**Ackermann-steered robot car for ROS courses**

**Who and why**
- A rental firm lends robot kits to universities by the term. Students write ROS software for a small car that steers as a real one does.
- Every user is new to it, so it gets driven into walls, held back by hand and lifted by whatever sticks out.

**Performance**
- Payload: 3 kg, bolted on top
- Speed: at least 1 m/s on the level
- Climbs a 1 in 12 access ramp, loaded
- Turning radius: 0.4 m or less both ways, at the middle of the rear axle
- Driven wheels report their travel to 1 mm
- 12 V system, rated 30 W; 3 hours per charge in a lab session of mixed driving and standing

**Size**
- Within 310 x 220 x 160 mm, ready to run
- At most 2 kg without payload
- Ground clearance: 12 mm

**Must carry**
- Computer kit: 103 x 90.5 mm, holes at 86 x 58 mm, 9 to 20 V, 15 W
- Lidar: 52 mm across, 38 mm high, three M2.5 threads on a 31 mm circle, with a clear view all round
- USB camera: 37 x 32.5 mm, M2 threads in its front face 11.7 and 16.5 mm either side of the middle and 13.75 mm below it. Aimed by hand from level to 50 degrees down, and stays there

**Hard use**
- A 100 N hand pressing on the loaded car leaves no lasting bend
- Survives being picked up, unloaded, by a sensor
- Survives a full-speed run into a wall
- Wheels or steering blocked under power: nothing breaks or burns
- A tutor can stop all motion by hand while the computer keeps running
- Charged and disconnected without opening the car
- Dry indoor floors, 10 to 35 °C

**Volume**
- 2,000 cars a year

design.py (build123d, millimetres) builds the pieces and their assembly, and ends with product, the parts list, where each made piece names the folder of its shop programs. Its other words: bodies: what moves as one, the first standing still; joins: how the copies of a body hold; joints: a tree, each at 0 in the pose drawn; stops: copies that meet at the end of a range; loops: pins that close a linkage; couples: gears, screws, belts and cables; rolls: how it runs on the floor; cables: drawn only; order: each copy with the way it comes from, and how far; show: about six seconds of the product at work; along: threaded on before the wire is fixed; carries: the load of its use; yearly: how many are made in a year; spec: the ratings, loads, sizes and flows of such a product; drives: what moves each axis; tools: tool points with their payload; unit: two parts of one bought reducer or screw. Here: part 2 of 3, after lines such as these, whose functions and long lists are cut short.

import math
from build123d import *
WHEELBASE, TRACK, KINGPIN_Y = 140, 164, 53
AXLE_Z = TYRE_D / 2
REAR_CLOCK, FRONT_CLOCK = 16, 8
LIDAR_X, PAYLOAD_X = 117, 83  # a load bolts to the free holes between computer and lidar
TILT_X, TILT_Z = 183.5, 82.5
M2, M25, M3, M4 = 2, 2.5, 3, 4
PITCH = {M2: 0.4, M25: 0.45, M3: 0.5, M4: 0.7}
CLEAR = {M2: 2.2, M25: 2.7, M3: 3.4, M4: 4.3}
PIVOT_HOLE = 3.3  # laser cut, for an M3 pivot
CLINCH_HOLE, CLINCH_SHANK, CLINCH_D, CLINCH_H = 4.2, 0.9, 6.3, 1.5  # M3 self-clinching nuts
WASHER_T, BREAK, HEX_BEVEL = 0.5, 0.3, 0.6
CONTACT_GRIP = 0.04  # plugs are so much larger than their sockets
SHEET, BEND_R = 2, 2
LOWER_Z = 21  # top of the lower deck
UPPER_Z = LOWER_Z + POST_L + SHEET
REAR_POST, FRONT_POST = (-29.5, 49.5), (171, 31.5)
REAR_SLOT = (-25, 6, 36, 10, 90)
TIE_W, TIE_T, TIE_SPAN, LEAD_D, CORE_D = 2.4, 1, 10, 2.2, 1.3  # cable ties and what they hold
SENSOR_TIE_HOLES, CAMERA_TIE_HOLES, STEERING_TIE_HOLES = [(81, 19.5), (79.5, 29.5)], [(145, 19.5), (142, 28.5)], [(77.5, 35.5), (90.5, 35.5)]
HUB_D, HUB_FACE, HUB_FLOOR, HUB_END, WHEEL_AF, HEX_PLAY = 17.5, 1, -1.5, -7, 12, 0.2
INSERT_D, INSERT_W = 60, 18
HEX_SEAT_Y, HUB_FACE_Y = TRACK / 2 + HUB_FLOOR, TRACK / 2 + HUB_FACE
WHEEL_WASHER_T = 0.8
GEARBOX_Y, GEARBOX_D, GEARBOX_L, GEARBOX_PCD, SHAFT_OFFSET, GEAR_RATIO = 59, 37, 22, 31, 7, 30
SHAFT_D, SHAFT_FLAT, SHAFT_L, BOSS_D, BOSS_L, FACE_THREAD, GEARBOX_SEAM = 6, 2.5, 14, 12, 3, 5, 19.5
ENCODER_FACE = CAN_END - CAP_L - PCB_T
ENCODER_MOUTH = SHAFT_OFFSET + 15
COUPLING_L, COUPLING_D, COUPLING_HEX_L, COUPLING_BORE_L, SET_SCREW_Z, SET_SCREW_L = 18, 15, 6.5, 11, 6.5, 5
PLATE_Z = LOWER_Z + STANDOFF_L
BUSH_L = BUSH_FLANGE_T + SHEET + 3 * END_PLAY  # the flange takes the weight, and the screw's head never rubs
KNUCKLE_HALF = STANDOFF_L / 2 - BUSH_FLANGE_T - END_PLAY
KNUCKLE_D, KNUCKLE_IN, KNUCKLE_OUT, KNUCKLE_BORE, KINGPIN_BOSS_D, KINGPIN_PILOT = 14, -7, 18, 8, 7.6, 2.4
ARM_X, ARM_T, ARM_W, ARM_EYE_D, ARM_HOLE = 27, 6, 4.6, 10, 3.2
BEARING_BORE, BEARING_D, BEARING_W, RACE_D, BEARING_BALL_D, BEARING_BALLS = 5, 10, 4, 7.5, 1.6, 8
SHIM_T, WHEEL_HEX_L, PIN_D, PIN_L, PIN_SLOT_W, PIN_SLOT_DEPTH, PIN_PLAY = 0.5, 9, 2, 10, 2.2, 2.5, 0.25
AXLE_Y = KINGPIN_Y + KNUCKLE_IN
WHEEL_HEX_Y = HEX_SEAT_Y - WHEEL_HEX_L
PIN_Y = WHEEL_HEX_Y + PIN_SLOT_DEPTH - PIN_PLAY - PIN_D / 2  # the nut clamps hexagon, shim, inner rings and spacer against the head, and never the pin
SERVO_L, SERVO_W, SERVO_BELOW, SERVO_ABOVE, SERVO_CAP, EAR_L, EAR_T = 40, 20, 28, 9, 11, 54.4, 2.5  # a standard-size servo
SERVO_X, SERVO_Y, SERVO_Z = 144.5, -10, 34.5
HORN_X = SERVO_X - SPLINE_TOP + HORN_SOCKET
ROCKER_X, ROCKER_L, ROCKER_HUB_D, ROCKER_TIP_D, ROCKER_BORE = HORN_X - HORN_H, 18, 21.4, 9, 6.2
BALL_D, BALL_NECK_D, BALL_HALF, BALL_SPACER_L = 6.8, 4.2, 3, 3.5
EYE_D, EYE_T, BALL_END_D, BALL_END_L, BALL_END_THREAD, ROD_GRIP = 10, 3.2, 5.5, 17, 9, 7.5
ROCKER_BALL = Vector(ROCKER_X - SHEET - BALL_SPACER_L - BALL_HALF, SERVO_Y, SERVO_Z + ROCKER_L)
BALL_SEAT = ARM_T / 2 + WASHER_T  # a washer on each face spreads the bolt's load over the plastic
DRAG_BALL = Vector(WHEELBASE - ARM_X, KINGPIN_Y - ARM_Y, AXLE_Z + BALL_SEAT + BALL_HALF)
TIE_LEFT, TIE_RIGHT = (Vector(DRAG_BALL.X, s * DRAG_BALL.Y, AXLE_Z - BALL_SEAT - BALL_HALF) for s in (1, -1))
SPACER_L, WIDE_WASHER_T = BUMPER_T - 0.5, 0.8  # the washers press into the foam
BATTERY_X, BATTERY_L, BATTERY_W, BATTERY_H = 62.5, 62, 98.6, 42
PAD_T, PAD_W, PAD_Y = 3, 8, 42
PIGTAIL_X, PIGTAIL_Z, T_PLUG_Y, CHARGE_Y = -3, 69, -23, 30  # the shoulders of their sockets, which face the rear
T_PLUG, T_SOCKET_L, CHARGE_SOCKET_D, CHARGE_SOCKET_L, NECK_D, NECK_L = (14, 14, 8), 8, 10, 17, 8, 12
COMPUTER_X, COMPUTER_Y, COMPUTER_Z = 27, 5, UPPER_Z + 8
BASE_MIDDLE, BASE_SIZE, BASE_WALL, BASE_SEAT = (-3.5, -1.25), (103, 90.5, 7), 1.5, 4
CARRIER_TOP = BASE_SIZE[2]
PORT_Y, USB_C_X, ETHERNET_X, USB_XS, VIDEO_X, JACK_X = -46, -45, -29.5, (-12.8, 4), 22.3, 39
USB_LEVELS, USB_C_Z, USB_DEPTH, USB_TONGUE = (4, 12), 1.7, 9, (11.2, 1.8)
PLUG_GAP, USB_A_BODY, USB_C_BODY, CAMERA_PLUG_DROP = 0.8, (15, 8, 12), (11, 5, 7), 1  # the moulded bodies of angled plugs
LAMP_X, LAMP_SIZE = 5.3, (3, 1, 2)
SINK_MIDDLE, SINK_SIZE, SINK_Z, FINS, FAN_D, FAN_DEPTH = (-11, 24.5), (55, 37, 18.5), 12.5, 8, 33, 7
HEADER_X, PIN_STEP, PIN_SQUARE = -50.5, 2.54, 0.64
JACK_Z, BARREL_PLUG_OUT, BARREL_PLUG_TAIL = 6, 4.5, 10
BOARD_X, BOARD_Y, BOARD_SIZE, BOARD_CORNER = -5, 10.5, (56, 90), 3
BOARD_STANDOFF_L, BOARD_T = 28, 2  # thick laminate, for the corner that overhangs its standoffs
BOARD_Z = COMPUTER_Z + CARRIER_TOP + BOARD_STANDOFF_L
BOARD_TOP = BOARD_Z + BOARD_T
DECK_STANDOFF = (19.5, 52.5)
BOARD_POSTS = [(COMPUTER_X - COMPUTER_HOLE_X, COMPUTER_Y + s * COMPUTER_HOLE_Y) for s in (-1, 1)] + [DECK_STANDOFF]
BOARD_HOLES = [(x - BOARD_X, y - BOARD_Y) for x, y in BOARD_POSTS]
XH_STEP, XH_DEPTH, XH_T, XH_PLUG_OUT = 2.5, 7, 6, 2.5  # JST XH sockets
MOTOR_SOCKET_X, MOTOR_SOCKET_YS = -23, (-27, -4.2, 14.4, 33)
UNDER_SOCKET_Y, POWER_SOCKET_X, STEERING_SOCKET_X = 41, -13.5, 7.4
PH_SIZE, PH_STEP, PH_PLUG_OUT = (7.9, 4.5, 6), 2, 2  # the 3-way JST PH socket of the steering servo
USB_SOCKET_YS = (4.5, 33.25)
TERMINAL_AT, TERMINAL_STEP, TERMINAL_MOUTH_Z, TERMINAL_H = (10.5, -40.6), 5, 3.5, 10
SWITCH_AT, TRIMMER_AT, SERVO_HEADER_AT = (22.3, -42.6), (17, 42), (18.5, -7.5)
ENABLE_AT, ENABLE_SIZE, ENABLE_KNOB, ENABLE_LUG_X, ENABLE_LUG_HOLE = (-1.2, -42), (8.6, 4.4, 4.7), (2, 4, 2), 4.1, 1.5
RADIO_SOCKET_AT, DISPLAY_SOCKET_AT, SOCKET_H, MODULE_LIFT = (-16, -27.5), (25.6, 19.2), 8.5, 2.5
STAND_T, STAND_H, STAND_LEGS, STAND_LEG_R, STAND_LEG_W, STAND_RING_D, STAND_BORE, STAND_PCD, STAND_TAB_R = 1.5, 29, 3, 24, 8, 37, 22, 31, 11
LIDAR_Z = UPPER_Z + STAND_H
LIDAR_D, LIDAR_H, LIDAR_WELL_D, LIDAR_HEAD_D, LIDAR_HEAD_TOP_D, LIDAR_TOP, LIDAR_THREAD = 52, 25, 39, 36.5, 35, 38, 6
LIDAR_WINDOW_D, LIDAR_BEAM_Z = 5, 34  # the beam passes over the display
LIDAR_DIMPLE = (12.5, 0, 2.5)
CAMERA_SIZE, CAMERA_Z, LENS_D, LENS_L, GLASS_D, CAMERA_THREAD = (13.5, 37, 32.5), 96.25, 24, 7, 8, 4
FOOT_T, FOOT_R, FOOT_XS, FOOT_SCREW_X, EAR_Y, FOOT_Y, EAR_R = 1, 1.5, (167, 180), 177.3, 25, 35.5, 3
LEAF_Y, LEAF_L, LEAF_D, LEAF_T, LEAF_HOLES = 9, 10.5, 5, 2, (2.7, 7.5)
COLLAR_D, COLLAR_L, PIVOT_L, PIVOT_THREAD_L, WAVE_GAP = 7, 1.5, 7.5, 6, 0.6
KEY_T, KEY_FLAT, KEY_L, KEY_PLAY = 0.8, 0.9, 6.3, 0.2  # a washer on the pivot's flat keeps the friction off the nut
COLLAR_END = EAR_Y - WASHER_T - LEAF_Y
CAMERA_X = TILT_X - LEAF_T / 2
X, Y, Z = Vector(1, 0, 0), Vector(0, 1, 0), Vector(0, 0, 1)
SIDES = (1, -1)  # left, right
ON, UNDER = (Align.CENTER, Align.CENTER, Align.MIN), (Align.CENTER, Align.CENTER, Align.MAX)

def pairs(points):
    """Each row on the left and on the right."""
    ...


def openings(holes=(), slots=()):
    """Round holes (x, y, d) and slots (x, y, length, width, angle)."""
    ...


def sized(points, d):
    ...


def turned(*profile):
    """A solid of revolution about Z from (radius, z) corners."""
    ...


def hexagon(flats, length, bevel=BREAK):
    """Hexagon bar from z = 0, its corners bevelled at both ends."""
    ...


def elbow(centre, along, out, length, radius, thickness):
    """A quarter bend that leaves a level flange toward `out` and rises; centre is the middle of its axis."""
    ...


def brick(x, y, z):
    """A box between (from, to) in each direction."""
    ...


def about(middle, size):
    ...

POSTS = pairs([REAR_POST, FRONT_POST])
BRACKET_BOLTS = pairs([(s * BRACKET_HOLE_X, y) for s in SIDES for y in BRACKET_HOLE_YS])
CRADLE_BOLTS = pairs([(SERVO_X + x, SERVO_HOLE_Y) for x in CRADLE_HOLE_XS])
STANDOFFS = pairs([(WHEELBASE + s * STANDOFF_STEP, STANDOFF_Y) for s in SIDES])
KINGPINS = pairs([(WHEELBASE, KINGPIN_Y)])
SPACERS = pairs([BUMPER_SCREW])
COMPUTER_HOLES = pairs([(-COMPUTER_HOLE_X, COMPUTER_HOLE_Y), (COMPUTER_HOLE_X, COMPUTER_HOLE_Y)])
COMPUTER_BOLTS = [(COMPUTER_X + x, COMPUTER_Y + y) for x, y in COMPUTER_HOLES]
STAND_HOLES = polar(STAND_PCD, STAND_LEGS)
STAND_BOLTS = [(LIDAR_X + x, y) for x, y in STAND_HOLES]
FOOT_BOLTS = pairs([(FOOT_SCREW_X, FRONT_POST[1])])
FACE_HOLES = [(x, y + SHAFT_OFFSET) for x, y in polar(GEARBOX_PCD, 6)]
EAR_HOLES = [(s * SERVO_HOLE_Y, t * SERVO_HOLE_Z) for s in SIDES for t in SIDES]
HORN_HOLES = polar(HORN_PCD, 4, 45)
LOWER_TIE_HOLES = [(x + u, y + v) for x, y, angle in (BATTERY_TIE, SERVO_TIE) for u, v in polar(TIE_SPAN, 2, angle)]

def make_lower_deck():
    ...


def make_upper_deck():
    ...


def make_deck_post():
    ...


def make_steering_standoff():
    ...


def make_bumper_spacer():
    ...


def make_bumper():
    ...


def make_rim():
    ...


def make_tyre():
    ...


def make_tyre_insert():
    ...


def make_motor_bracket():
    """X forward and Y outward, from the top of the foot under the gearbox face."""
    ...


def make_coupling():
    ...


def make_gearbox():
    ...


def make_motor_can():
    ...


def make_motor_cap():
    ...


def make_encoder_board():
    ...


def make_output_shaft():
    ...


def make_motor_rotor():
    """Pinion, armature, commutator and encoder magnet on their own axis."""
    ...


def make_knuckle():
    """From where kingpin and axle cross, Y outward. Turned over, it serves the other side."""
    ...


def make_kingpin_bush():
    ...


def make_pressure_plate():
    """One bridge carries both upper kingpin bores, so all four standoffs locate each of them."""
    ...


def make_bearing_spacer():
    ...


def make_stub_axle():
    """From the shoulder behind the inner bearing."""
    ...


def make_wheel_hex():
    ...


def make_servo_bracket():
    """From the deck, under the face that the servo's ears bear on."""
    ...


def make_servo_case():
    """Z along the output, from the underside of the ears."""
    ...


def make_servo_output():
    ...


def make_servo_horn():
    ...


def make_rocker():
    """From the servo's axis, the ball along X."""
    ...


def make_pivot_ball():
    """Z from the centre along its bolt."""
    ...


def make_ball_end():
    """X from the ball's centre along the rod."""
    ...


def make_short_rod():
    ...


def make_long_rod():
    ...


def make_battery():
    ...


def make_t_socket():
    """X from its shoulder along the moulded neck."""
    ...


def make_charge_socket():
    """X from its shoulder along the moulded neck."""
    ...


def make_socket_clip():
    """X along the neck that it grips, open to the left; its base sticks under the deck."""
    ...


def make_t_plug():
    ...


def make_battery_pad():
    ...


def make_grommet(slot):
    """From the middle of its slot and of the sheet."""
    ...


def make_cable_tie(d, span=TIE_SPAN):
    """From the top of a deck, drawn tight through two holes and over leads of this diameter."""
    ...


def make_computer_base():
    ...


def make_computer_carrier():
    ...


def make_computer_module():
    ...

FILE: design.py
def make_heat_sink():
    length, width, height = SINK_SIZE
    with BuildPart() as sink:
        with Locations((*SINK_MIDDLE, SINK_Z)):
            Box(length, width, height, align=ON)
        fillet(sink.edges().filter_by(Axis.X).group_by(Axis.Z)[-1], 1)
        with Locations((*SINK_MIDDLE, SINK_Z + 3)), GridLocations(0, (width - 1.5) / FINS, 1, FINS):
            Box(length, 3, height - 5, align=ON, mode=Mode.SUBTRACT)
        with Locations((*SINK_MIDDLE, SINK_Z + height)):
            Cylinder(FAN_D / 2, FAN_DEPTH, align=UNDER, mode=Mode.SUBTRACT)
    return sink.part


def make_fan():
    with BuildPart() as fan:
        add(turned((0, 0), (9, 0), (9, FAN_DEPTH - 1), (8.5, FAN_DEPTH - 0.5), (0, FAN_DEPTH - 0.5)))
        with Locations((0, 0, FAN_DEPTH / 2)), PolarLocations(12, 9):
            Box(7, 6.5, 0.7, rotation=(40, 0, 0))
    return fan.part


def pin_field(columns, rows):
    """The square pins of a header, as one piece with the strip that is moulded into its base."""
    with BuildPart(mode=Mode.PRIVATE) as field:
        with Locations((0, 0, 1)):
            Box((columns - 0.5) * PIN_STEP, (rows - 0.5) * PIN_STEP, 0.3, align=ON)
            with GridLocations(PIN_STEP, PIN_STEP, columns, rows):
                Box(PIN_SQUARE, PIN_SQUARE, 7.5, align=ON)
    return field.part


def make_computer_pins():
    return pin_field(2, 20)


def make_usb_stack():
    width, depth, height = 14.4, 16.5, 15.8
    with BuildPart() as shell:
        add(brick(about(0, width), (0, depth), (0, height)))
        fillet(shell.edges().filter_by(Axis.Y), 0.7)
        for z in USB_LEVELS:
            add(brick(about(0, 12.5), (0, USB_DEPTH), about(z, 5.1)), mode=Mode.SUBTRACT)  # USB A
        with Locations(*[(s * width / 2, 4.5, z) for s in SIDES for z in USB_LEVELS]):
            Box(0.6, 5, 1.6, mode=Mode.SUBTRACT)  # springs lanced in the sides
        with Locations((0, 4.5, height)), GridLocations(6.5, 0, 2, 1):
            Box(1.6, 5, 0.6, mode=Mode.SUBTRACT)  # and in the top
    return shell.part


def usb_tongue(grip=0.0):
    width, thickness = USB_TONGUE
    return brick(about(0, width - grip), (0.3, USB_DEPTH), about(1, thickness - grip))


def make_usb_tongue():
    with BuildPart() as tongue:
        add(usb_tongue())
    return tongue.part


def make_usb_a_plug():
    """Its lead leaves downward."""
    width, depth, height = USB_A_BODY
    with BuildPart() as plug:
        with BuildSketch(Plane.XZ.offset(PLUG_GAP)):
            with Locations((0, depth / 2)):
                RectangleRounded(width, height, 2, align=(Align.CENTER, Align.MAX))
        extrude(amount=depth)
        add(brick(about(0, 12), (-PLUG_GAP, USB_DEPTH - 0.2), about(0, 4.5)))  # USB A
        add(usb_tongue(CONTACT_GRIP), mode=Mode.SUBTRACT)
    return plug.part


def make_ethernet_jack():
    with BuildPart() as jack:
        add(brick(about(0, 16), (0, 20), (0, 13.4)))
        add(brick(about(0, 12), (0, 14), (3.5, 11.5)), mode=Mode.SUBTRACT)  # RJ45
        add(brick(about(0, 6), (0, 14), (1.2, 3.5)), mode=Mode.SUBTRACT)
        with Locations(*[(s * LAMP_X, 0, 0) for s in SIDES]):
            add(make_ethernet_lamp(), mode=Mode.SUBTRACT)
    return jack.part


def make_ethernet_lamp():
    width, depth, height = LAMP_SIZE
    with BuildPart(mode=Mode.PRIVATE) as lamp:
        add(brick(about(0, width), (0, depth), about(2, height)))
    return lamp.part


def make_ethernet_insert():
    with BuildPart() as insert:
        add(brick(about(0, 12), (0.3, 14), (3.5, 11.5)))
        add(brick(about(0, 11.4), (0.3, 13), (3.5, 11.2)), mode=Mode.SUBTRACT)
    return insert.part


def make_video_socket():
    outline = [(-7.6, 5.8), (-7.6, 2.2), (-5.4, 0), (5.4, 0), (7.6, 2.2), (7.6, 5.8)]  # HDMI type A
    with BuildPart() as socket:
        with BuildSketch(Plane.XZ):
            Polygon(*outline, align=None)
        extrude(amount=-12)
        with BuildSketch(Plane.XZ):
            Polygon(*outline, align=None)
            offset(amount=-0.6, kind=Kind.INTERSECTION)
            with Locations((0, 3.2)):
                Rectangle(11, 1.3, mode=Mode.SUBTRACT)
        extrude(amount=-9, mode=Mode.SUBTRACT)
    return socket.part


def make_usb_c_socket():
    with BuildPart() as socket:
        with BuildSketch(Plane.XZ):
            with Locations((0, USB_C_Z)):
                RectangleRounded(9, 2 * USB_C_Z, 1.3)
        extrude(amount=-7.5)
        extrude(usb_c_mouth(), -6, mode=Mode.SUBTRACT)
    return socket.part


def usb_c_mouth(grip=0.0):
    with BuildSketch(Plane.XZ, mode=Mode.PRIVATE) as mouth:
        with Locations((0, USB_C_Z)):
            SlotOverall(8.3 + grip, 2.5 + grip)
    return mouth.sketch


def make_usb_c_plug(drop=0):
    """Its lead leaves sideways, or downward from a dropped body."""
    width, depth, height = USB_C_BODY
    with BuildPart() as plug:
        extrude(usb_c_mouth(CONTACT_GRIP), -6)
        with BuildSketch(Plane.XZ.offset(PLUG_GAP)):
            with Locations((0, USB_C_Z - drop)):
                RectangleRounded(width, height, 2)
        extrude(amount=depth)
        extrude(usb_c_mouth(CONTACT_GRIP), 1)
    return plug.part


def make_power_jack():
    with BuildPart() as jack:
        add(brick(about(0, 9), (0, 13.5), (0, 10.5)))
        fillet(jack.edges().filter_by(Axis.Y).group_by(Axis.Z)[-1], 3)
        with Locations(Plane((0, 0, JACK_Z), z_dir=Y)):
            add(ring(6, 2.5, 10), mode=Mode.SUBTRACT)  # 5.5 x 2.5 barrel
    return jack.part


def make_barrel_plug():
    with BuildPart() as plug:
        with Locations(Plane((0, -PLUG_GAP, JACK_Z), z_dir=Y)):
            add(ring(5.5, 2.5 - CONTACT_GRIP, 10.8))
            Cylinder(4, 2 * (BARREL_PLUG_OUT - PLUG_GAP), align=UNDER)
        fillet(plug.edges().group_by(Axis.Y)[0], 2)
        with Locations((0, -BARREL_PLUG_OUT, JACK_Z)):
            Cone(2, 2.8, BARREL_PLUG_TAIL, align=UNDER)
    return plug.part


# ---- Control board, and what stands on it
def make_control_board():
    with BuildPart() as board:
        with BuildSketch():
            RectangleRounded(*BOARD_SIZE, BOARD_CORNER)
            add(openings(sized(BOARD_HOLES, CLEAR[M25]) + [(ENABLE_AT[0] + s * ENABLE_LUG_X, ENABLE_AT[1], ENABLE_LUG_HOLE) for s in SIDES]), mode=Mode.SUBTRACT)
        extrude(amount=BOARD_T)
    return board.part


def xh_width(ways):
    return (ways - 1) * XH_STEP + 4.9


def xh_nose(ways, grip=0.0):
    """What of an XH plug lies in its socket: a block with two keys."""
    with BuildPart(mode=Mode.PRIVATE) as nose:
        add(brick(about(0, xh_width(ways) - 1.6 + grip), about(0, XH_T - 1.8 + grip), (1.5, XH_DEPTH)))
        for s in SIDES:
            add(brick(about(s * (ways - 1) * XH_STEP / 2, 1), (0, XH_T / 2), (2.5, XH_DEPTH)))
    return nose.part


def make_xh_socket(ways):
    """Its mouth toward +Z, its ways along X."""
    with BuildPart() as socket:
        Box(xh_width(ways), XH_T, XH_DEPTH, align=ON)
        add(xh_nose(ways), mode=Mode.SUBTRACT)
    return socket.part


def make_xh_plug(ways):
    with BuildPart() as plug:
        add(xh_nose(ways, CONTACT_GRIP))
        add(brick(about(0, xh_width(ways) - 0.2), about(0, XH_T - 1.8), (XH_DEPTH, XH_DEPTH + XH_PLUG_OUT)))
    return plug.part


def ph_nose(grip=0.0):
    """What of a PH plug lies in its socket: a block with a key."""
    width, thickness, depth = PH_SIZE
    with BuildPart(mode=Mode.PRIVATE) as nose:
        add(brick(about(0, width - 1.4 + grip), about(0, thickness - 1.4 + grip), (1.2, depth)))
        add(brick(about(0, 2.6), (0, thickness / 2), (2.2, depth)))
    return nose.part


def make_ph_socket():
    with BuildPart() as socket:
        Box(*PH_SIZE, align=ON)
        add(ph_nose(), mode=Mode.SUBTRACT)
    return socket.part


def make_ph_plug():
    width, thickness, depth = PH_SIZE
    with BuildPart() as plug:
        add(ph_nose(CONTACT_GRIP))
        add(brick(about(0, width - 0.1), about(0, thickness - 1.4), (depth, depth + PH_PLUG_OUT)))
    return plug.part


def terminal_way():
    """The room for one cage and its screw."""
    with BuildPart(mode=Mode.PRIVATE) as way:
        add(brick(about(0, 3.6), (-3.8, 2), about(TERMINAL_MOUTH_Z, 4.6)))
        with Locations((0, 0, TERMINAL_H)):
            Cylinder(1.7, TERMINAL_H - TERMINAL_MOUTH_Z, align=UNDER)
    return way.part


def make_screw_terminal():
    with BuildPart() as terminal:
        with BuildSketch(Plane.YZ):
            Polygon((-3.8, 0), (3.8, 0), (3.8, 6.5), (2.6, TERMINAL_H), (-2.6, TERMINAL_H), (-3.8, 6.5), align=None)
        extrude(amount=TERMINAL_STEP + 0.2, both=True)
        with GridLocations(TERMINAL_STEP, 0, 2, 1):
            add(terminal_way(), mode=Mode.SUBTRACT)
    return terminal.part


def make_terminal_cage():
    """With its slotted screw."""
    top = TERMINAL_H - 1
    with BuildPart() as cage:
        add(terminal_way())
        add(brick(about(0, TERMINAL_STEP), (-3, 2), (0, top)), mode=Mode.INTERSECT)
        add(brick(about(0, 2.4), (-3, 1), about(TERMINAL_MOUTH_Z, 2.4)), mode=Mode.SUBTRACT)
        with Locations((0, 0, top)):
            Box(0.6, TERMINAL_STEP, 0.8, align=UNDER, mode=Mode.SUBTRACT)
    return cage.part


def make_enable_switch():
    width, depth, height = ENABLE_SIZE
    with BuildPart() as switch:
        Box(width, depth, height, align=ON)
        add(brick(about(0, width - 2), (-depth / 2, 0), about(height / 2, height - 1.2)), mode=Mode.SUBTRACT)
    return switch.part


def make_enable_knob():
    (width, depth, height), (across, reach, high) = ENABLE_SIZE, ENABLE_KNOB
    with BuildPart() as knob:
        add(brick(about(0, width - 2), (-depth / 2, 0), about(height / 2, height - 1.2)))
        add(brick((-across, 0), (-depth / 2 - reach, 0), about(height / 2, high)))
    return knob.part


def make_main_switch():
    with BuildPart() as switch:
        Box(10, 3.6, 5.5, align=ON)
    return switch.part


def make_switch_knob():
    with BuildPart() as knob:
        with BuildSketch(Plane.XZ):
            Polygon((-4.8, 5.5), (4.8, 5.5), (4.8, 6.5), (1.5, 8.5), (-0.5, 7), (-4.8, 7), align=None)
        extrude(amount=1.7, both=True)
    return knob.part


def make_trimmer():
    with BuildPart() as trimmer:
        Box(6.8, 4.8, 7, align=ON)
        with Locations(Plane((0, 2.4, 3.8), z_dir=-Y)):
            Cylinder(1.6, 0.6, align=ON, mode=Mode.SUBTRACT)
    return trimmer.part


def make_servo_header():
    with BuildPart() as header:
        Box(6 * PIN_STEP, 3 * PIN_STEP, 2.5, align=ON)
        add(pin_field(6, 3), mode=Mode.SUBTRACT)
    return header.part


def make_servo_pins():
    return pin_field(6, 3)


def module_pins(grip=0.0):
    """Six pins along Y that reach down into a socket."""
    with BuildPart(mode=Mode.PRIVATE) as pins:
        with Locations((0, 0, SOCKET_H)), GridLocations(0, PIN_STEP, 1, 6):
            Box(PIN_SQUARE - grip, PIN_SQUARE - grip, 6, align=UNDER)
    return pins.part


def make_module_socket():
    with BuildPart() as socket:
        Box(PIN_STEP, 6 * PIN_STEP + 0.4, SOCKET_H, align=ON)
        add(module_pins(CONTACT_GRIP), mode=Mode.SUBTRACT)
    return socket.part


def make_module_header():
    with BuildPart() as header:
        add(brick(about(0, PIN_STEP), about(0, 6 * PIN_STEP), (SOCKET_H, SOCKET_H + MODULE_LIFT)))
        add(module_pins())
    return header.part


def make_radio_module():
    with BuildPart() as radio:
        add(brick((-3, 36), about(0, 17), (0, 1.6)))
        fillet(radio.edges().filter_by(Axis.X), 0.5)
        add(brick((8, 35), about(0, 13), (-1.4, 0)))
        with GridLocations(0, PIN_STEP, 1, 6):
            Cylinder(0.6, 2.4, align=ON)
    return radio.part


def make_display_board():
    with BuildPart() as display:
        with BuildSketch():
            with Locations((-14, 0)):
                RectangleRounded(31, 29, 1.5)
                with GridLocations(26.5, 24.5, 2, 2):
                    Circle(1.2, mode=Mode.SUBTRACT)
        extrude(amount=1.2)
        with GridLocations(0, PIN_STEP, 1, 6):
            Cylinder(0.6, 2.2, align=ON)
    return display.part


def make_display_glass():
    with BuildPart() as glass:
        add(brick((-23.5, -4.5), about(0, 26.5), (1.2, 2.8)))
    return glass.part


def make_display_ribbon():
    """It runs from the glass round the edge of the display's board."""
    with BuildPart() as ribbon:
        add(brick((-29.8, -23.5), about(0, 12), (-0.3, 1.5)))
        fillet(ribbon.edges().filter_by(Axis.Y).group_by(Axis.X)[0], 0.3)
        add(brick((-29.5, -23.5), about(0, 12), (0, 1.2)), mode=Mode.SUBTRACT)
    return ribbon.part


# ---- Lidar
def make_lidar_stand():
    rise = 2 * STAND_T  # bent at a radius of one thickness
    knee = STAND_LEG_R - rise
    with BuildPart(mode=Mode.PRIVATE) as leg:
        foot = elbow((knee, 0, rise), Y, X, STAND_LEG_W, STAND_T, STAND_T)
        add([foot, foot.mirror(Plane.XY.offset(STAND_H / 2))])
        add(brick((STAND_LEG_R - STAND_T, STAND_LEG_R), about(0, STAND_LEG_W), (rise, STAND_H - rise)))
        with BuildSketch(Plane.XY.offset(STAND_H)):  # tab under the lidar
            with Locations(((knee + STAND_TAB_R) / 2, 0)):
                Rectangle(knee - STAND_TAB_R, STAND_LEG_W)
            fillet(vertices().group_by(Axis.X)[0], 3)
            add(openings([(STAND_PCD / 2, 0, CLEAR[M25])]), mode=Mode.SUBTRACT)
        extrude(amount=-STAND_T)
    with BuildPart() as stand:
        with BuildSketch():
            Circle(STAND_RING_D / 2)
            with PolarLocations(knee / 2, STAND_LEGS):
                Rectangle(knee, STAND_LEG_W)
            add(openings([(0, 0, STAND_BORE)] + sized(STAND_HOLES, CLINCH_HOLE)), mode=Mode.SUBTRACT)
        extrude(amount=STAND_T)
        with PolarLocations(0, STAND_LEGS):
            add(leg.part)
    return stand.part


def make_lidar_case():
    r, well = LIDAR_D / 2, LIDAR_WELL_D / 2
    with BuildPart() as case:
        add(turned((0, 0), (r - 2, 0), (r, 2), (r, LIDAR_H - 0.6), (r - 0.6, LIDAR_H), (well, LIDAR_H), (well, LIDAR_H - 5), (4.03, LIDAR_H - 5), (4.03, 14), (11, 14), (11, 8), (0, 8)))
        extrude(openings(sized(STAND_HOLES, M25)), LIDAR_THREAD, mode=Mode.SUBTRACT)
        with Locations((0, 0, LIDAR_H)), PolarLocations((r + well) / 2 - 0.3, 2, 45):
            Cylinder(2.2, 8, align=UNDER, mode=Mode.SUBTRACT)  # wells of the case screws
    return case.part


def make_lidar_head():
    skirt, top = LIDAR_HEAD_D / 2, LIDAR_HEAD_TOP_D / 2
    with BuildPart() as head:
        add(turned((0, 8.1), (10.5, 8.1), (10.5, 13.9), (4, 13.9), (4, LIDAR_H - 4), (skirt - 1.5, LIDAR_H - 4), (skirt - 1.5, LIDAR_H + 1.2), (skirt, LIDAR_H + 1.2),
                   (top, LIDAR_TOP - 0.6), (top - 0.6, LIDAR_TOP), (0, LIDAR_TOP)))
        with Locations(Plane((0, 0, LIDAR_BEAM_Z), z_dir=Y - X).offset(top - 4)), GridLocations(10, 0, 2, 1):
            Cylinder(LIDAR_WINDOW_D / 2, 6, align=ON, mode=Mode.SUBTRACT)  # sender and receiver
        extrude(openings([LIDAR_DIMPLE]).moved(Pos(Z=LIDAR_TOP)), -0.4, mode=Mode.SUBTRACT)
    return head.part


def make_lidar_index():
    """The slotted ring by which the head counts its angle."""
    with BuildPart() as index:
        add(ring(LIDAR_HEAD_D - 0.8, LIDAR_HEAD_D - 3, 4))
        with Locations((0, 0, 1)), PolarLocations(LIDAR_HEAD_D / 2 - 1, 18):
            Box(3, 3, 3, align=ON, mode=Mode.SUBTRACT)
    return index.part


# ---- Camera
CAMERA_HOLES = [(s * (LEAF_Y + y), TILT_Z - CAMERA_Z) for s in SIDES for y in LEAF_HOLES]


def make_camera():
    """X along the lens, from the front of the case."""
    depth, width, height = CAMERA_SIZE
    r = LENS_D / 2
    with BuildPart() as camera:
        with BuildSketch(Plane.YZ):
            RectangleRounded(width, height, 2)
        extrude(amount=-depth)
        chamfer(camera.edges().group_by(Axis.X)[0], 0.6)
        with Locations(Plane.YZ):
            add(turned((0, 0), (r + 0.6, 0), (r + 0.6, 0.8), (r, 0.8), (r - 0.3, LENS_L - 0.5), (r - 0.8, LENS_L), (9, LENS_L), (8.5, LENS_L - 1.5), (6.5, LENS_L - 1.5),
                       (6.2, LENS_L - 0.5), (5, LENS_L - 0.5), (GLASS_D / 2, LENS_L - 1.5), (GLASS_D / 2, LENS_L - 3), (0, LENS_L - 3)))
        with Locations(*[(-depth / 2, s * width / 2, 4.4 * k) for s in SIDES for k in range(-2, 3)]):
            Box(depth - 3, 0.8, 0.7, mode=Mode.SUBTRACT)  # grip grooves
        extrude(openings(slots=pairs([(-depth / 2, 4.5, 8, 1.6, 0)])).moved(Pos(Z=height / 2)), -1.5, mode=Mode.SUBTRACT)  # vents
        extrude(Plane.YZ * openings(sized(CAMERA_HOLES, M2)), -CAMERA_THREAD, mode=Mode.SUBTRACT)
    return camera.part


def make_camera_lens():
    with BuildPart() as lens:
        with Locations(Plane.YZ):
            add(turned((0, LENS_L - 3), (GLASS_D / 2, LENS_L - 3), (GLASS_D / 2, LENS_L - 1.8), (2, LENS_L - 1.2), (0, LENS_L - 1)))
    return lens.part


def hinge_foot(side):
    """From the deck under the post screw."""
    rear, front = (x - FRONT_POST[0] for x in FOOT_XS)
    ear, edge, pivot = EAR_Y - FRONT_POST[1], FOOT_Y - FRONT_POST[1], Vector(TILT_X - FRONT_POST[0], TILT_Z - UPPER_Z)
    rise = FOOT_T + FOOT_R
    with BuildPart() as foot:
        with BuildSketch():
            Polygon((rear, ear + rise), (front, ear + rise), (front, edge), (rear, edge), align=None)
            fillet(vertices().group_by(Axis.Y)[-1], 2.5)
            add(openings([(0, 0, CLEAR[M3]), (FOOT_SCREW_X - FRONT_POST[0], 0, CLEAR[M25])]), mode=Mode.SUBTRACT)
        extrude(amount=FOOT_T)
        root = front - 7
        add(elbow(((root + front) / 2, ear + rise, rise), X, -Y, front - root, FOOT_R, FOOT_T))
        with BuildSketch(Plane.XZ.offset(-ear)):
            Polygon((root, rise), (pivot.X, rise), (pivot.X, pivot.Y + EAR_R), (front, pivot.Y + EAR_R), (root, rise + 2.5), align=None)
            with Locations(pivot):
                Circle(EAR_R)
                Circle(PIVOT_HOLE / 2, mode=Mode.SUBTRACT)
        extrude(amount=-FOOT_T)
        if side < 0:
            mirror(about=Plane.XZ, mode=Mode.REPLACE)
    return foot.part


def make_left_hinge_foot():
    return hinge_foot(1)


def make_right_hinge_foot():
    return hinge_foot(-1)


def make_hinge_shaft():
    """Z outward from the tip of the leaf, whose flats face X."""
    r, collar, end = LEAF_D / 2, COLLAR_END - COLLAR_L, COLLAR_END + PIVOT_L
    with BuildPart() as shaft:
        add(turned((0, 0), (r - BREAK, 0), (r, BREAK), (r, collar), (COLLAR_D / 2, collar), (COLLAR_D / 2, COLLAR_END), (M3 / 2, COLLAR_END), (M3 / 2, end - 0.4), (M3 / 2 - 0.4, end), (0, end)))
        with Locations(*[(s * (LEAF_T / 2 + r), 0, 0) for s in SIDES]):
            Box(LEAF_D, LEAF_D, LEAF_L, align=ON, mode=Mode.SUBTRACT)
        extrude(Plane.YZ * openings([(0, z, CLEAR[M2]) for z in LEAF_HOLES]), r, both=True, mode=Mode.SUBTRACT)
        add(brick((KEY_FLAT, r), about(0, LEAF_D), (end - KEY_L, end)), mode=Mode.SUBTRACT)
    return shaft.part


def make_key_washer():
    with BuildPart() as washer:
        with BuildSketch(mode=Mode.PRIVATE) as hole:
            Circle((M3 + KEY_PLAY) / 2)
            split(bisect_by=Plane.YZ.offset(KEY_FLAT + KEY_PLAY), keep=Keep.BOTTOM)
        with BuildSketch():
            Circle(COLLAR_D / 2)
            add(hole.sketch, mode=Mode.SUBTRACT)
        extrude(amount=KEY_T)
    return washer.part


# ---- Standard parts
def ring(outside, bore, height):
    with BuildPart(mode=Mode.PRIVATE) as part:
        Cylinder(outside / 2, height, align=ON)
        Cylinder(bore / 2, height, align=ON, mode=Mode.SUBTRACT)
    return part.part


def make_pan_screw(d, length, head=None):
    across, high = head or {M2: (4, 1.6), M25: (5, 2.1), M3: (5.6, 2.4), M4: (8, 3.1)}[d]
    with BuildPart() as screw:
        add(turned((0, -length), (0.38 * d, -length), (d / 2, 0.12 * d - length), (d / 2, 0), (across / 2, 0), (across / 2, high), (0, high)))
        fillet(screw.edges().group_by(Axis.Z)[-1], high / 2)
        with Locations((0, 0, high)), PolarLocations(0, 2, angular_range=180):
            Box(across / 2, d / 5, high / 2, align=UNDER, mode=Mode.SUBTRACT)
    return screw.part


def make_cap_screw(d, length):
    with BuildPart() as screw:
        add(turned((0, -length), (0.38 * d, -length), (d / 2, 0.12 * d - length), (d / 2, 0), (0.9 * d, 0), (0.9 * d, 0.9 * d), (0.82 * d, d), (0, d)))
        with BuildSketch(Plane.XY.offset(d)):
            RegularPolygon(0.4 * d, 6, major_radius=False)
        extrude(amount=-d / 2, mode=Mode.SUBTRACT)
    return screw.part


def make_button_screw(d, length):
    brim, high, key = {M25: (2.35, 1.4, 1.5), M3: (2.85, 1.65, 2)}[d]
    crown = 0.4 * brim
    with BuildPart() as screw:
        add(turned((0, -length), (0.38 * d, -length), (d / 2, 0.12 * d - length), (d / 2, 0), (0, 0)))
        with BuildSketch(Plane.XZ):
            with BuildLine():
                Polyline((crown, high), (0, high), (0, 0), (brim, 0), (brim, 0.15 * high))
                RadiusArc((brim, 0.15 * high), (crown, high), -2 * high)
            make_face()
        revolve(axis=Axis.Z)
        with BuildSketch(Plane.XY.offset(high)):
            RegularPolygon(key / 2, 6, major_radius=False)
        extrude(amount=-high * 2 / 3, mode=Mode.SUBTRACT)
    return screw.part


def make_set_screw():
    with BuildPart() as screw:
        add(turned((0, -SET_SCREW_L), (1.55, -SET_SCREW_L), (M4 / 2, 0.5 - SET_SCREW_L), (M4 / 2, 0), (0, 0)))
        with BuildSketch():
            RegularPolygon(1, 6, major_radius=False)
        extrude(amount=-1.5, mode=Mode.SUBTRACT)
    return screw.part


def make_nut(d, locking=False, thin=False):
    flats, high, over_insert = {M25: (5, 2, 2.75), M3: (5.5, 2.4, 4), M4: (7, 3.2, 5)}[d]
    with BuildPart() as nut:
        add(hexagon(flats, d / 2 if thin else high))
        if locking:
            add(turned((0, high), (0.47 * flats, high), (0.4 * flats, over_insert), (0, over_insert)))
        Cylinder(d / 2, over_insert, align=ON, mode=Mode.SUBTRACT)
    return nut.part


def make_clinch_nut():
    with BuildPart() as nut:
        Cylinder(CLINCH_D / 2, CLINCH_H, align=ON)
        Cylinder(CLINCH_HOLE / 2, CLINCH_SHANK, align=UNDER)
        Cylinder(M3 / 2, 2 * CLINCH_H, mode=Mode.SUBTRACT)
    return nut.part


def make_small_standoff(length, stud=0):
    with BuildPart() as standoff:
        add(hexagon(4.5, length, 0.2))
        with Locations((0, 0, length)):
            Cylinder(M25 / 2, 6, align=UNDER, mode=Mode.SUBTRACT)
        Cylinder(M25 / 2, stud or 6, align=UNDER if stud else ON, mode=Mode.ADD if stud else Mode.SUBTRACT)
    return standoff.part


def make_inner_ring():
    with BuildPart() as inner:
        add(ring(RACE_D - 0.8, BEARING_BORE, BEARING_W))
        with Locations((0, 0, BEARING_W / 2)):
            Torus(RACE_D / 2, BEARING_BALL_D / 2 + 0.02, mode=Mode.SUBTRACT)
    return inner.part


def make_outer_ring():
    """With its balls and shields."""
    lip, land = (RACE_D - 0.6) / 2, (RACE_D + 1.2) / 2
    with BuildPart() as outer:
        add(ring(BEARING_D, 2 * land, BEARING_W))
        with Locations((0, 0, BREAK), (0, 0, BEARING_W - 2 * BREAK)):
            add(ring(2 * land, 2 * lip, BREAK))
        with Locations((0, 0, BEARING_W / 2)), PolarLocations(RACE_D / 2, BEARING_BALLS):
            Sphere(BEARING_BALL_D / 2)
    return outer.part


def make_pin():
    with BuildPart() as pin:
        Cylinder(PIN_D / 2, PIN_L, align=ON)
        chamfer(pin.edges().filter_by(GeomType.CIRCLE), 0.2)
    return pin.part


# ---- Places
def at(x, y, z, axis=Z, x_dir=None):
    return Location(Plane((x, y, z), x_dir=x_dir or (Y if abs(axis.X) > 0.9 else X), z_dir=axis))


def on_axle(x, side, y, clock=None):
    """Z outward along an axle and Y up; a clock angle turns it with the wheel."""
    return at(x, side * y, AXLE_Z, Y * side, X * -side) * Rot(Z=-side * (clock or 0))


def rear(side, y):
    return on_axle(0, side, y, REAR_CLOCK)


def front(side, y):
    return on_axle(WHEELBASE, side, y, FRONT_CLOCK)

def on_tilt(side, y):
    return at(TILT_X, side * y, TILT_Z, Y * side)


def on_board(x, y, lift=0.0):
    return Pos(BOARD_X + x, BOARD_Y + y, BOARD_TOP + lift)


def on_computer(x=0.0, y=0.0, z=0.0):
    return Pos(COMPUTER_X + x, COMPUTER_Y + y, COMPUTER_Z + z)


def ball_end_at(ball, toward, bolt):
    along = (toward - ball).normalized()
    return Location(Plane(ball, x_dir=along, z_dir=bolt - along * bolt.dot(along)))


def tie_at(holes, z):
    a, b = (Vector(*hole, z) for hole in holes)
    return Location(Plane((a + b) / 2, x_dir=b - a, z_dir=Z))


def in_slot(slot):
    return Pos(*slot[:2], UPPER_Z - SHEET / 2) * Rot(Z=slot[4])


def rod_at(a, b):
    return Location(Plane((a + b) / 2, z_dir=b - a))


MOTORS = [on_axle(0, s, GEARBOX_Y) for s in SIDES]
WHEELS = [axle(s, TRACK / 2) for axle in (rear, front) for s in SIDES]
KNUCKLES = [at(WHEELBASE, s * KINGPIN_Y, AXLE_Z, Z * s) for s in SIDES]
BEARING_YS = (KINGPIN_Y + KNUCKLE_IN, KINGPIN_Y + KNUCKLE_OUT - BEARING_W)
BALLS = [at(*ROCKER_BALL, X), at(*DRAG_BALL, -Z), at(*TIE_LEFT), at(*TIE_RIGHT)]
BALL_ENDS = [ball_end_at(ROCKER_BALL, DRAG_BALL, X), ball_end_at(DRAG_BALL, ROCKER_BALL, Z), ball_end_at(TIE_LEFT, TIE_RIGHT, Z), ball_end_at(TIE_RIGHT, TIE_LEFT, Z)]
SERVO = at(SERVO_X, SERVO_Y, SERVO_Z, -X)
ROCKER = at(ROCKER_X, SERVO_Y, SERVO_Z, -X, Z)
ENCODER_SOCKETS = [m * at(0, ENCODER_MOUTH - XH_DEPTH, ENCODER_FACE - XH_T / 2, Y) for m in MOTORS]
MOTOR_SOCKETS = [on_board(MOTOR_SOCKET_X, y, XH_T / 2) * at(0, 0, 0, -X, -Y) for y in MOTOR_SOCKET_YS]
POWER_SOCKET, STEERING_SOCKET = (on_board(x, UNDER_SOCKET_Y, -BOARD_T) * at(0, 0, 0, -Z) for x in (POWER_SOCKET_X, STEERING_SOCKET_X))
LINK_SOCKET = on_board(BOARD_SIZE[0] / 2, USB_SOCKET_YS[1]) * Rot(Z=90)
JACK, CAMERA_PORT = (on_computer(x, PORT_Y, CARRIER_TOP) for x in (JACK_X, USB_C_X))
LIDAR_PORT, LINK_PORT = (on_computer(x, PORT_Y, CARRIER_TOP + USB_LEVELS[0]) for x in USB_XS)
T_SOCKET, CHARGE_SOCKET = (Pos(PIGTAIL_X, y, PIGTAIL_Z) for y in (T_PLUG_Y, CHARGE_Y))
MODULE_SOCKETS = [on_board(*p) for p in (RADIO_SOCKET_AT, DISPLAY_SOCKET_AT)]
UNDER_LOWER, UNDER_UPPER = LOWER_Z - SHEET, UPPER_Z - SHEET

if __name__ == "__main__":
    m3x5, m3x6, m3x8 = (make_pan_screw(M3, length) for length in (5, 6, 8))
    m25x6, m25x8, m2x5, m4x10 = make_pan_screw(M25, 6), make_pan_screw(M25, 8), make_pan_screw(M2, 5), make_pan_screw(M4, 10)
    tapping_screw, cap_screw, set_screw, pin = make_pan_screw(2.9, 9.5, (5.5, 2.4)), make_cap_screw(M25, 6), make_set_screw(), make_pin()
    m25_nut, m3_nut, m3_locknut, m4_locknut = make_nut(M25), make_nut(M3), make_nut(M3, True), make_nut(M4, True)
    m3_washer, wide_washer, m4_washer, shim = ring(7, 3.2, WASHER_T), ring(9, 3.2, WIDE_WASHER_T), ring(9, CLEAR[M4], WHEEL_WASHER_T), ring(7, BEARING_BORE, SHIM_T)
    inner_ring, outer_ring, bearing_spacer = make_inner_ring(), make_outer_ring(), make_bearing_spacer()
    clinch_nut, low_screw, clip = make_clinch_nut(), make_button_screw(M25, 6), make_socket_clip()
    post, standoff, spacer = make_deck_post(), make_steering_standoff(), make_bumper_spacer()
    rim, tyre, insert = make_rim(), make_tyre(), make_tyre_insert()
    bracket, coupling, gearbox, can, cap = make_motor_bracket(), make_coupling(), make_gearbox(), make_motor_can(), make_motor_cap()
    encoder, shaft, rotor = make_encoder_board(), make_output_shaft(), make_motor_rotor()
    knuckle, bush, axle, wheel_hex = make_knuckle(), make_kingpin_bush(), make_stub_axle(), make_wheel_hex()
    ball, ball_end, jam_nut = make_pivot_ball(), make_ball_end(), make_nut(M3, thin=True)
    hinge_shaft, key_washer, pad, cable_tie = make_hinge_shaft(), make_key_washer(), make_battery_pad(), make_cable_tie(LEAD_D)
    socket6, plug6, usb_a_plug, usb_c_socket = make_xh_socket(6), make_xh_plug(6), make_usb_a_plug(), make_usb_c_socket()
    lamp, cage = make_ethernet_lamp(), make_terminal_cage()
    usb_stack, tongue, module_socket, module_header = make_usb_stack(), make_usb_tongue(), make_module_socket(), make_module_header()
    short_standoff, tall_standoff = make_small_standoff(COMPUTER_Z + BASE_SEAT - UPPER_Z), make_small_standoff(BOARD_STANDOFF_L, 7)
    assembly = Compound(children=[
        Pos(Z=UNDER_LOWER) * make_lower_deck(),  # Lower deck-1
        Pos(Z=UNDER_UPPER) * make_upper_deck(),  # Upper deck-1
        *[Pos(x, y, LOWER_Z) * post for x, y in POSTS],  # Deck post
        *[at(x, y, UNDER_LOWER, -Z) * m3x8 for x, y in POSTS + STANDOFFS + SPACERS],  # Floor screw
        *[at(x, y, UPPER_Z) * m3x8 for x, y in pairs([REAR_POST])],  # Rear post screw
        *[at(x, y, UPPER_Z + FOOT_T) * m3x8 for x, y in pairs([FRONT_POST])],  # Front post screw
        Pos(Z=LOWER_Z) * make_bumper(),  # Bumper-1
        *[Pos(x, y, LOWER_Z) * spacer for x, y in SPACERS],  # Bumper spacer
        *[Pos(x, y, LOWER_Z + SPACER_L) * wide_washer for x, y in SPACERS],  # Bumper washer
        *[at(x, y, LOWER_Z + SPACER_L + WIDE_WASHER_T) * m3x6 for x, y in SPACERS],  # Bumper screw
        *[at(0, s * GEARBOX_Y, UNDER_LOWER, Z, X * s) * bracket for s in SIDES],  # Motor bracket
        *[at(x, y, UNDER_LOWER - SHEET, -Z) * m3x8 for x, y in BRACKET_BOLTS],  # Bracket screw
        *[at(x, y, LOWER_Z) * clinch_nut for x, y in BRACKET_BOLTS],  # Bracket nut
        *[m * gearbox for m in MOTORS],  # Gearbox
        *[m * can for m in MOTORS],  # Motor can
        *[m * cap for m in MOTORS],  # Motor cap
        *[m * encoder for m in MOTORS],  # Encoder board
        *[p * socket6 for p in ENCODER_SOCKETS],  # Encoder socket
        *[m * Pos(Y=SHAFT_OFFSET) * rotor for m in MOTORS],  # Motor rotor
        *[rear(s, GEARBOX_Y) * shaft for s in SIDES],  # Output shaft
        *[m * Pos(x, y, SHEET) * m3x6 for m in MOTORS for x, y in FACE_HOLES],  # Motor screw
        *[rear(s, HEX_SEAT_Y - COUPLING_L) * coupling for s in SIDES],  # Coupling
        *[rear(s, HEX_SEAT_Y - COUPLING_L) * at(0, SHAFT_FLAT + SET_SCREW_L, SET_SCREW_Z, Y) * set_screw for s in SIDES],  # Set screw
        *[w * rim for w in WHEELS],  # Rim
        *[w * tyre for w in WHEELS],  # Tyre
        *[w * Pos(Z=-INSERT_W / 2) * insert for w in WHEELS],  # Tyre insert
        *[w * Pos(Z=HUB_FACE) * m4_washer for w in WHEELS],  # Wheel washer
        *[rear(s, HUB_FACE_Y + WHEEL_WASHER_T) * m4x10 for s in SIDES],  # Wheel screw
        *[front(s, HUB_FACE_Y + WHEEL_WASHER_T) * m4_locknut for s in SIDES],  # Wheel nut
        *[k * knuckle for k in KNUCKLES],  # Knuckle
        *[front(s, y) * outer_ring for s in SIDES for y in BEARING_YS],  # Bearing outer ring
        *[front(s, y) * inner_ring for s in SIDES for y in BEARING_YS],  # Bearing inner ring
        *[front(s, AXLE_Y + BEARING_W) * bearing_spacer for s in SIDES],  # Bearing spacer
        *[front(s, AXLE_Y) * axle for s in SIDES],  # Stub axle
        *[front(s, WHEEL_HEX_Y - SHIM_T) * shim for s in SIDES],  # Axle shim
        *[front(s, PIN_Y) * at(-PIN_L / 2, 0, 0, X) * pin for s in SIDES],  # Drive pin
        *[front(s, WHEEL_HEX_Y) * wheel_hex for s in SIDES],  # Wheel hex
        *[at(x, y, AXLE_Z + s * KNUCKLE_HALF, Z * s) * bush for x, y in KINGPINS for s in SIDES],  # Kingpin bush
        *[at(x, y, AXLE_Z + s * (KNUCKLE_HALF + BUSH_L), Z * s) * tapping_screw for x, y in KINGPINS for s in SIDES],  # Kingpin screw
        *[Pos(x, y, LOWER_Z) * standoff for x, y in STANDOFFS],  # Steering standoff
        Pos(Z=PLATE_Z) * make_pressure_plate(),  # Pressure plate-1
        *[at(x, y, PLATE_Z + SHEET) * m3x8 for x, y in STANDOFFS],  # Plate screw
        Pos(SERVO_X, 0, LOWER_Z) * make_servo_bracket(),  # Servo bracket-1
        *[at(x, y, UNDER_LOWER, -Z) * m3x8 for x, y in CRADLE_BOLTS],  # Servo bracket screw
        *[at(x, y, LOWER_Z + SHEET) * m3_nut for x, y in CRADLE_BOLTS],  # Servo bracket nut
        SERVO * make_servo_case(),  # Servo case-1
        SERVO * make_servo_output(),  # Servo output-1
        *[at(SERVO_X + SHEET, y, SERVO_Z + z, X) * m3x8 for y, z in EAR_HOLES],  # Servo screw
        *[at(SERVO_X - EAR_T, y, SERVO_Z + z, -X) * m3_washer for y, z in EAR_HOLES],  # Servo washer
        *[at(SERVO_X - EAR_T - WASHER_T, y, SERVO_Z + z, -X, Z) * m3_nut for y, z in EAR_HOLES],  # Servo nut
        at(HORN_X, SERVO_Y, SERVO_Z, -X) * make_servo_horn(),  # Servo horn-1
        ROCKER * m3x6,  # Horn screw-1
        ROCKER * make_rocker(),  # Rocker-1
        *[ROCKER * Pos(x, y, SHEET) * m3x5 for x, y in HORN_HOLES],  # Rocker screw
        *[p * ball for p in BALLS],  # Pivot ball
        *[p * ball_end for p in BALL_ENDS],  # Ball end
        *[p * at(BALL_END_L, 0, 0, X) * jam_nut for p in BALL_ENDS],  # Rod nut
        rod_at(ROCKER_BALL, DRAG_BALL) * make_short_rod(),  # Short rod-1
        rod_at(TIE_LEFT, TIE_RIGHT) * make_long_rod(),  # Long rod-1
        ROCKER * at(ROCKER_L, 0, 0, -Z) * make_pan_screw(M3, 16),  # Rocker bolt-1
        at(*TIE_RIGHT - Z * BALL_HALF, -Z) * make_button_screw(M3, 18),  # Right arm bolt-1
        at(*TIE_LEFT - Z * BALL_HALF, -Z) * make_button_screw(M3, 25),  # Left arm bolt-1
        *[at(p.X, p.Y, AXLE_Z + s * ARM_T / 2, Z * s) * m3_washer for p in (TIE_LEFT, TIE_RIGHT) for s in SIDES],  # Arm washer
        ROCKER * Pos(ROCKER_L, 0, SHEET) * ring(5, 3.2, BALL_SPACER_L),  # Ball spacer-1
        *[at(*ROCKER_BALL - X * BALL_HALF, -X) * m3_locknut],  # Ball nut
        *[at(*p) * m3_locknut for p in (DRAG_BALL + Z * BALL_HALF, TIE_RIGHT + Z * (BALL_HALF + 2 * BALL_SEAT))],  # Ball nut
        *[Pos(BATTERY_X, s * PAD_Y, LOWER_Z) * pad for s in SIDES],  # Battery pad
        Pos(BATTERY_X, 0, LOWER_Z + PAD_T) * make_battery(),  # Battery-1
        T_SOCKET * make_t_socket(),  # Battery socket-1
        CHARGE_SOCKET * make_charge_socket(),  # Charge socket-1
        *[p * clip for p in (T_SOCKET, CHARGE_SOCKET)],  # Socket clip
        T_SOCKET * Pos(-T_SOCKET_L) * make_t_plug(),  # Battery plug-1
        in_slot(REAR_SLOT) * make_grommet(REAR_SLOT),  # Rear grommet-1
        tie_at(LOWER_TIE_HOLES[:2], LOWER_Z) * cable_tie,  # Cable tie-1
        tie_at(SENSOR_TIE_HOLES, UPPER_Z) * cable_tie,  # Cable tie-2
        tie_at(CAMERA_TIE_HOLES, UPPER_Z) * cable_tie,  # Cable tie-3
        tie_at(LOWER_TIE_HOLES[2:], LOWER_Z) * make_cable_tie(CORE_D),  # Servo cable tie-1
        tie_at(STEERING_TIE_HOLES, UPPER_Z) * make_cable_tie(CORE_D, math.dist(*STEERING_TIE_HOLES)),  # Upper servo cable tie-1
        *[Pos(x, y, UPPER_Z) * short_standoff for x, y in COMPUTER_BOLTS],  # Computer standoff
        *[at(x, y, UNDER_UPPER, -Z) * low_screw for x, y in COMPUTER_BOLTS + [DECK_STANDOFF]],  # Standoff screw
        on_computer() * make_computer_base(),  # Computer base-1
        on_computer() * make_computer_carrier(),  # Computer carrier-1
        on_computer() * make_computer_module(),  # Computer module-1
        on_computer() * make_heat_sink(),  # Heat sink-1
        on_computer(*SINK_MIDDLE, SINK_Z + SINK_SIZE[2] - FAN_DEPTH) * make_fan(),  # Fan-1
        on_computer(HEADER_X, 0, CARRIER_TOP) * make_computer_pins(),  # Computer pins-1
        CAMERA_PORT * usb_c_socket,  # USB C socket-1
        on_computer(ETHERNET_X, PORT_Y, CARRIER_TOP) * make_ethernet_jack(),  # Ethernet jack-1
        on_computer(ETHERNET_X, PORT_Y, CARRIER_TOP) * make_ethernet_insert(),  # Ethernet insert-1
        *[on_computer(ETHERNET_X + s * LAMP_X, PORT_Y, CARRIER_TOP) * lamp for s in SIDES],  # Ethernet lamp
        *[on_computer(x, PORT_Y, CARRIER_TOP) * usb_stack for x in USB_XS],  # USB stack
        *[on_computer(x, PORT_Y, CARRIER_TOP + z) * tongue for x in USB_XS for z in USB_LEVELS],  # USB tongue
        on_computer(VIDEO_X, PORT_Y, CARRIER_TOP) * make_video_socket(),  # Video socket-1
        JACK * make_power_jack(),  # Power jack-1
        JACK * make_barrel_plug(),  # Barrel plug-1
        *[on_computer(x, y, CARRIER_TOP) * m25x8 for x, y in COMPUTER_HOLES if x > 0],  # Computer screw
        LIDAR_PORT * usb_a_plug,  # Lidar plug-1
        LINK_PORT * usb_a_plug,  # Link USB A plug-1
        CAMERA_PORT * make_usb_c_plug(CAMERA_PLUG_DROP),  # Camera plug-1
        *[Pos(x, y, BOARD_Z - BOARD_STANDOFF_L) * tall_standoff for x, y in BOARD_POSTS[:2]],  # Board standoff
        Pos(*DECK_STANDOFF, UPPER_Z) * make_small_standoff(BOARD_Z - UPPER_Z),  # Deck standoff-1
        on_board(0, 0, -BOARD_T) * make_control_board(),  # Control board-1
        *[on_board(x, y) * m25x6 for x, y in BOARD_HOLES],  # Board screw
        *[p * socket6 for p in MOTOR_SOCKETS],  # Motor socket
        *[p * plug6 for p in ENCODER_SOCKETS + MOTOR_SOCKETS[2:]],  # Motor plug
        POWER_SOCKET * make_xh_socket(2),  # Power socket-1
        POWER_SOCKET * make_xh_plug(2),  # Power plug-1
        STEERING_SOCKET * make_ph_socket(),  # Signal socket-1
        STEERING_SOCKET * make_ph_plug(),  # Signal plug-1
        LINK_SOCKET * usb_c_socket,  # Link socket-1
        LINK_SOCKET * make_usb_c_plug(),  # Link USB C plug-1
        on_board(*TERMINAL_AT) * make_screw_terminal(),  # Screw terminal-1
        *[on_board(*TERMINAL_AT) * Pos(s * TERMINAL_STEP / 2) * cage for s in SIDES],  # Terminal cage
        on_board(*ENABLE_AT) * make_enable_switch(),  # Enable switch-1
        on_board(*ENABLE_AT) * make_enable_knob(),  # Enable knob-1
        on_board(*SWITCH_AT) * make_main_switch(),  # Main switch-1
        on_board(*SWITCH_AT) * make_switch_knob(),  # Switch knob-1
        on_board(*TRIMMER_AT) * make_trimmer(),  # Trimmer-1
        on_board(*SERVO_HEADER_AT) * make_servo_header(),  # Servo header-1
        on_board(*SERVO_HEADER_AT) * make_servo_pins(),  # Servo pins-1
        *[p * module_socket for p in MODULE_SOCKETS],  # Module socket
        MODULE_SOCKETS[0] * module_header,  # Radio header-1
        on_board(*RADIO_SOCKET_AT, SOCKET_H + MODULE_LIFT) * make_radio_module(),  # Radio module-1
        MODULE_SOCKETS[1] * module_header,  # Display header-1
        on_board(*DISPLAY_SOCKET_AT, SOCKET_H + MODULE_LIFT) * make_display_board(),  # Display board-1
        on_board(*DISPLAY_SOCKET_AT, SOCKET_H + MODULE_LIFT) * make_display_glass(),  # Display glass-1
        on_board(*DISPLAY_SOCKET_AT, SOCKET_H + MODULE_LIFT) * make_display_ribbon(),  # Display ribbon-1
        Pos(LIDAR_X, 0, UPPER_Z) * make_lidar_stand(),  # Lidar stand-1
        *[at(x, y, UNDER_UPPER, -Z) * m3x6 for x, y in STAND_BOLTS],  # Stand screw
        *[at(x, y, UPPER_Z + STAND_T) * clinch_nut for x, y in STAND_BOLTS],  # Stand nut
        Pos(LIDAR_X, 0, LIDAR_Z) * make_lidar_case(),  # Lidar case-1
        Pos(LIDAR_X, 0, LIDAR_Z) * make_lidar_head(),  # Lidar head-1
        Pos(LIDAR_X, 0, LIDAR_Z + LIDAR_H - 2.8) * make_lidar_index(),  # Lidar index-1
        *[at(x, y, LIDAR_Z - STAND_T, -Z) * cap_screw for x, y in STAND_BOLTS],  # Lidar screw
        Pos(*FRONT_POST, UPPER_Z) * make_left_hinge_foot(),  # Left hinge foot-1
        Pos(FRONT_POST[0], -FRONT_POST[1], UPPER_Z) * make_right_hinge_foot(),  # Right hinge foot-1
        *[at(x, y, UPPER_Z + FOOT_T) * m25x6 for x, y in FOOT_BOLTS],  # Foot screw
        *[at(x, y, UNDER_UPPER, -Z, Y) * m25_nut for x, y in FOOT_BOLTS],  # Foot nut
        *[on_tilt(s, LEAF_Y) * hinge_shaft for s in SIDES],  # Hinge shaft
        *[on_tilt(s, EAR_Y - WASHER_T) * m3_washer for s in SIDES],  # Friction washer
        *[on_tilt(s, EAR_Y + FOOT_T) * key_washer for s in SIDES],  # Key washer
        *[on_tilt(s, EAR_Y + FOOT_T + KEY_T) * m3_washer for s in SIDES],  # Wave washer
        *[on_tilt(s, EAR_Y + FOOT_T + KEY_T + WAVE_GAP) * m3_locknut for s in SIDES],  # Hinge nut
        Pos(CAMERA_X, 0, CAMERA_Z) * make_camera(),  # Camera-1
        Pos(CAMERA_X, 0, CAMERA_Z) * make_camera_lens(),  # Camera lens-1
        *[at(CAMERA_X + LEAF_T, y, TILT_Z, X) * m2x5 for y, _ in CAMERA_HOLES],  # Camera screw
    ])


# ---- The product
def copies(name, *numbers):
    return [f"{name}-{n}" for n in numbers]


def first(count, name):
    return copies(name, *range(1, count + 1))


def one(*names, n=1):
    return [f"{name}-{n}" for name in names]


def both(name, n):
    """The two copies on side n."""
    return copies(name, 2 * n - 1, 2 * n)


def made(name, material, finish):
    return {name: {"folder": name.lower().replace(" ", "_"), "material": material, "finish": finish}}


def bought(what, finish, *names, **words):
    return {name: {"bought": what, "finish": finish, **words} for name in names}


def locked(size, finish, *names):
    return bought(f"{size} with locking patch", finish, *names)


def tapped(d, start, end, male=False):
    return {"male": male, "d": d, "pitch": PITCH[d], "from": list(start), "to": list(end)}


def planned(piece, *threads):
    return {name: {**words, "threads": list(threads)} for name, words in piece.items()}


def put(names, way=None, travel=30, **words):
    return {"put": names, **({"from": list(way), "travel": travel} if way else {}), **words}


def group(name, *steps):
    return {"group": name, "steps": list(steps)}


def hinge(name, on, point, axis, **words):
    return {"name": name, "type": "hinge", "on": on, "moves": name, "at": list(point), "axis": list(axis), **words}


def cable(d, finish, *corners, last_on="frame"):
    """A lead along straight runs, each corner rounded to four diameters where the runs leave room."""
    corners = [Vector(c) for c in corners]
    ways = [(b - a).normalized() for a, b in zip(corners, corners[1:])]
    points = [(corners[0], ways[0])]
    for k in range(1, len(ways)):
        runs = [(corners[j + 1] - corners[j]).length * (0.9 if j in (0, len(ways) - 1) else 0.48) for j in (k - 1, k)]
        cut = min(max(4 * d, 6) * math.tan(math.radians(ways[k - 1].get_angle(ways[k]) / 2)) + 0.5, *runs)
        points += [(corners[k] - ways[k - 1] * cut, ways[k - 1]), (corners[k] + ways[k] * cut, ways[k])]
    return {"d": d, "finish": finish, "through": [["frame", list(p), list(w)] for p, w in points] + [[last_on, list(corners[-1]), list(ways[-1])]]}


def beside(corners, aside):
    """The corners of a core that keeps its place beside a lead's middle line."""
    corners = [Vector(c) for c in corners]
    ways = [(b - a).normalized() for a, b in zip(corners, corners[1:])]
    points = []
    for corner, a, b in zip(corners, ways[:1] + ways, ways + ways[-1:]):
        aside -= a * aside.dot(a + b) / a.dot(a + b)
        points.append(corner + aside)
    return points


def mouth(socket, way, ways):
    """Where a core leaves an XH plug."""
    return (socket * Pos((way - (ways - 1) / 2) * XH_STEP, 0, XH_DEPTH + XH_PLUG_OUT)).position
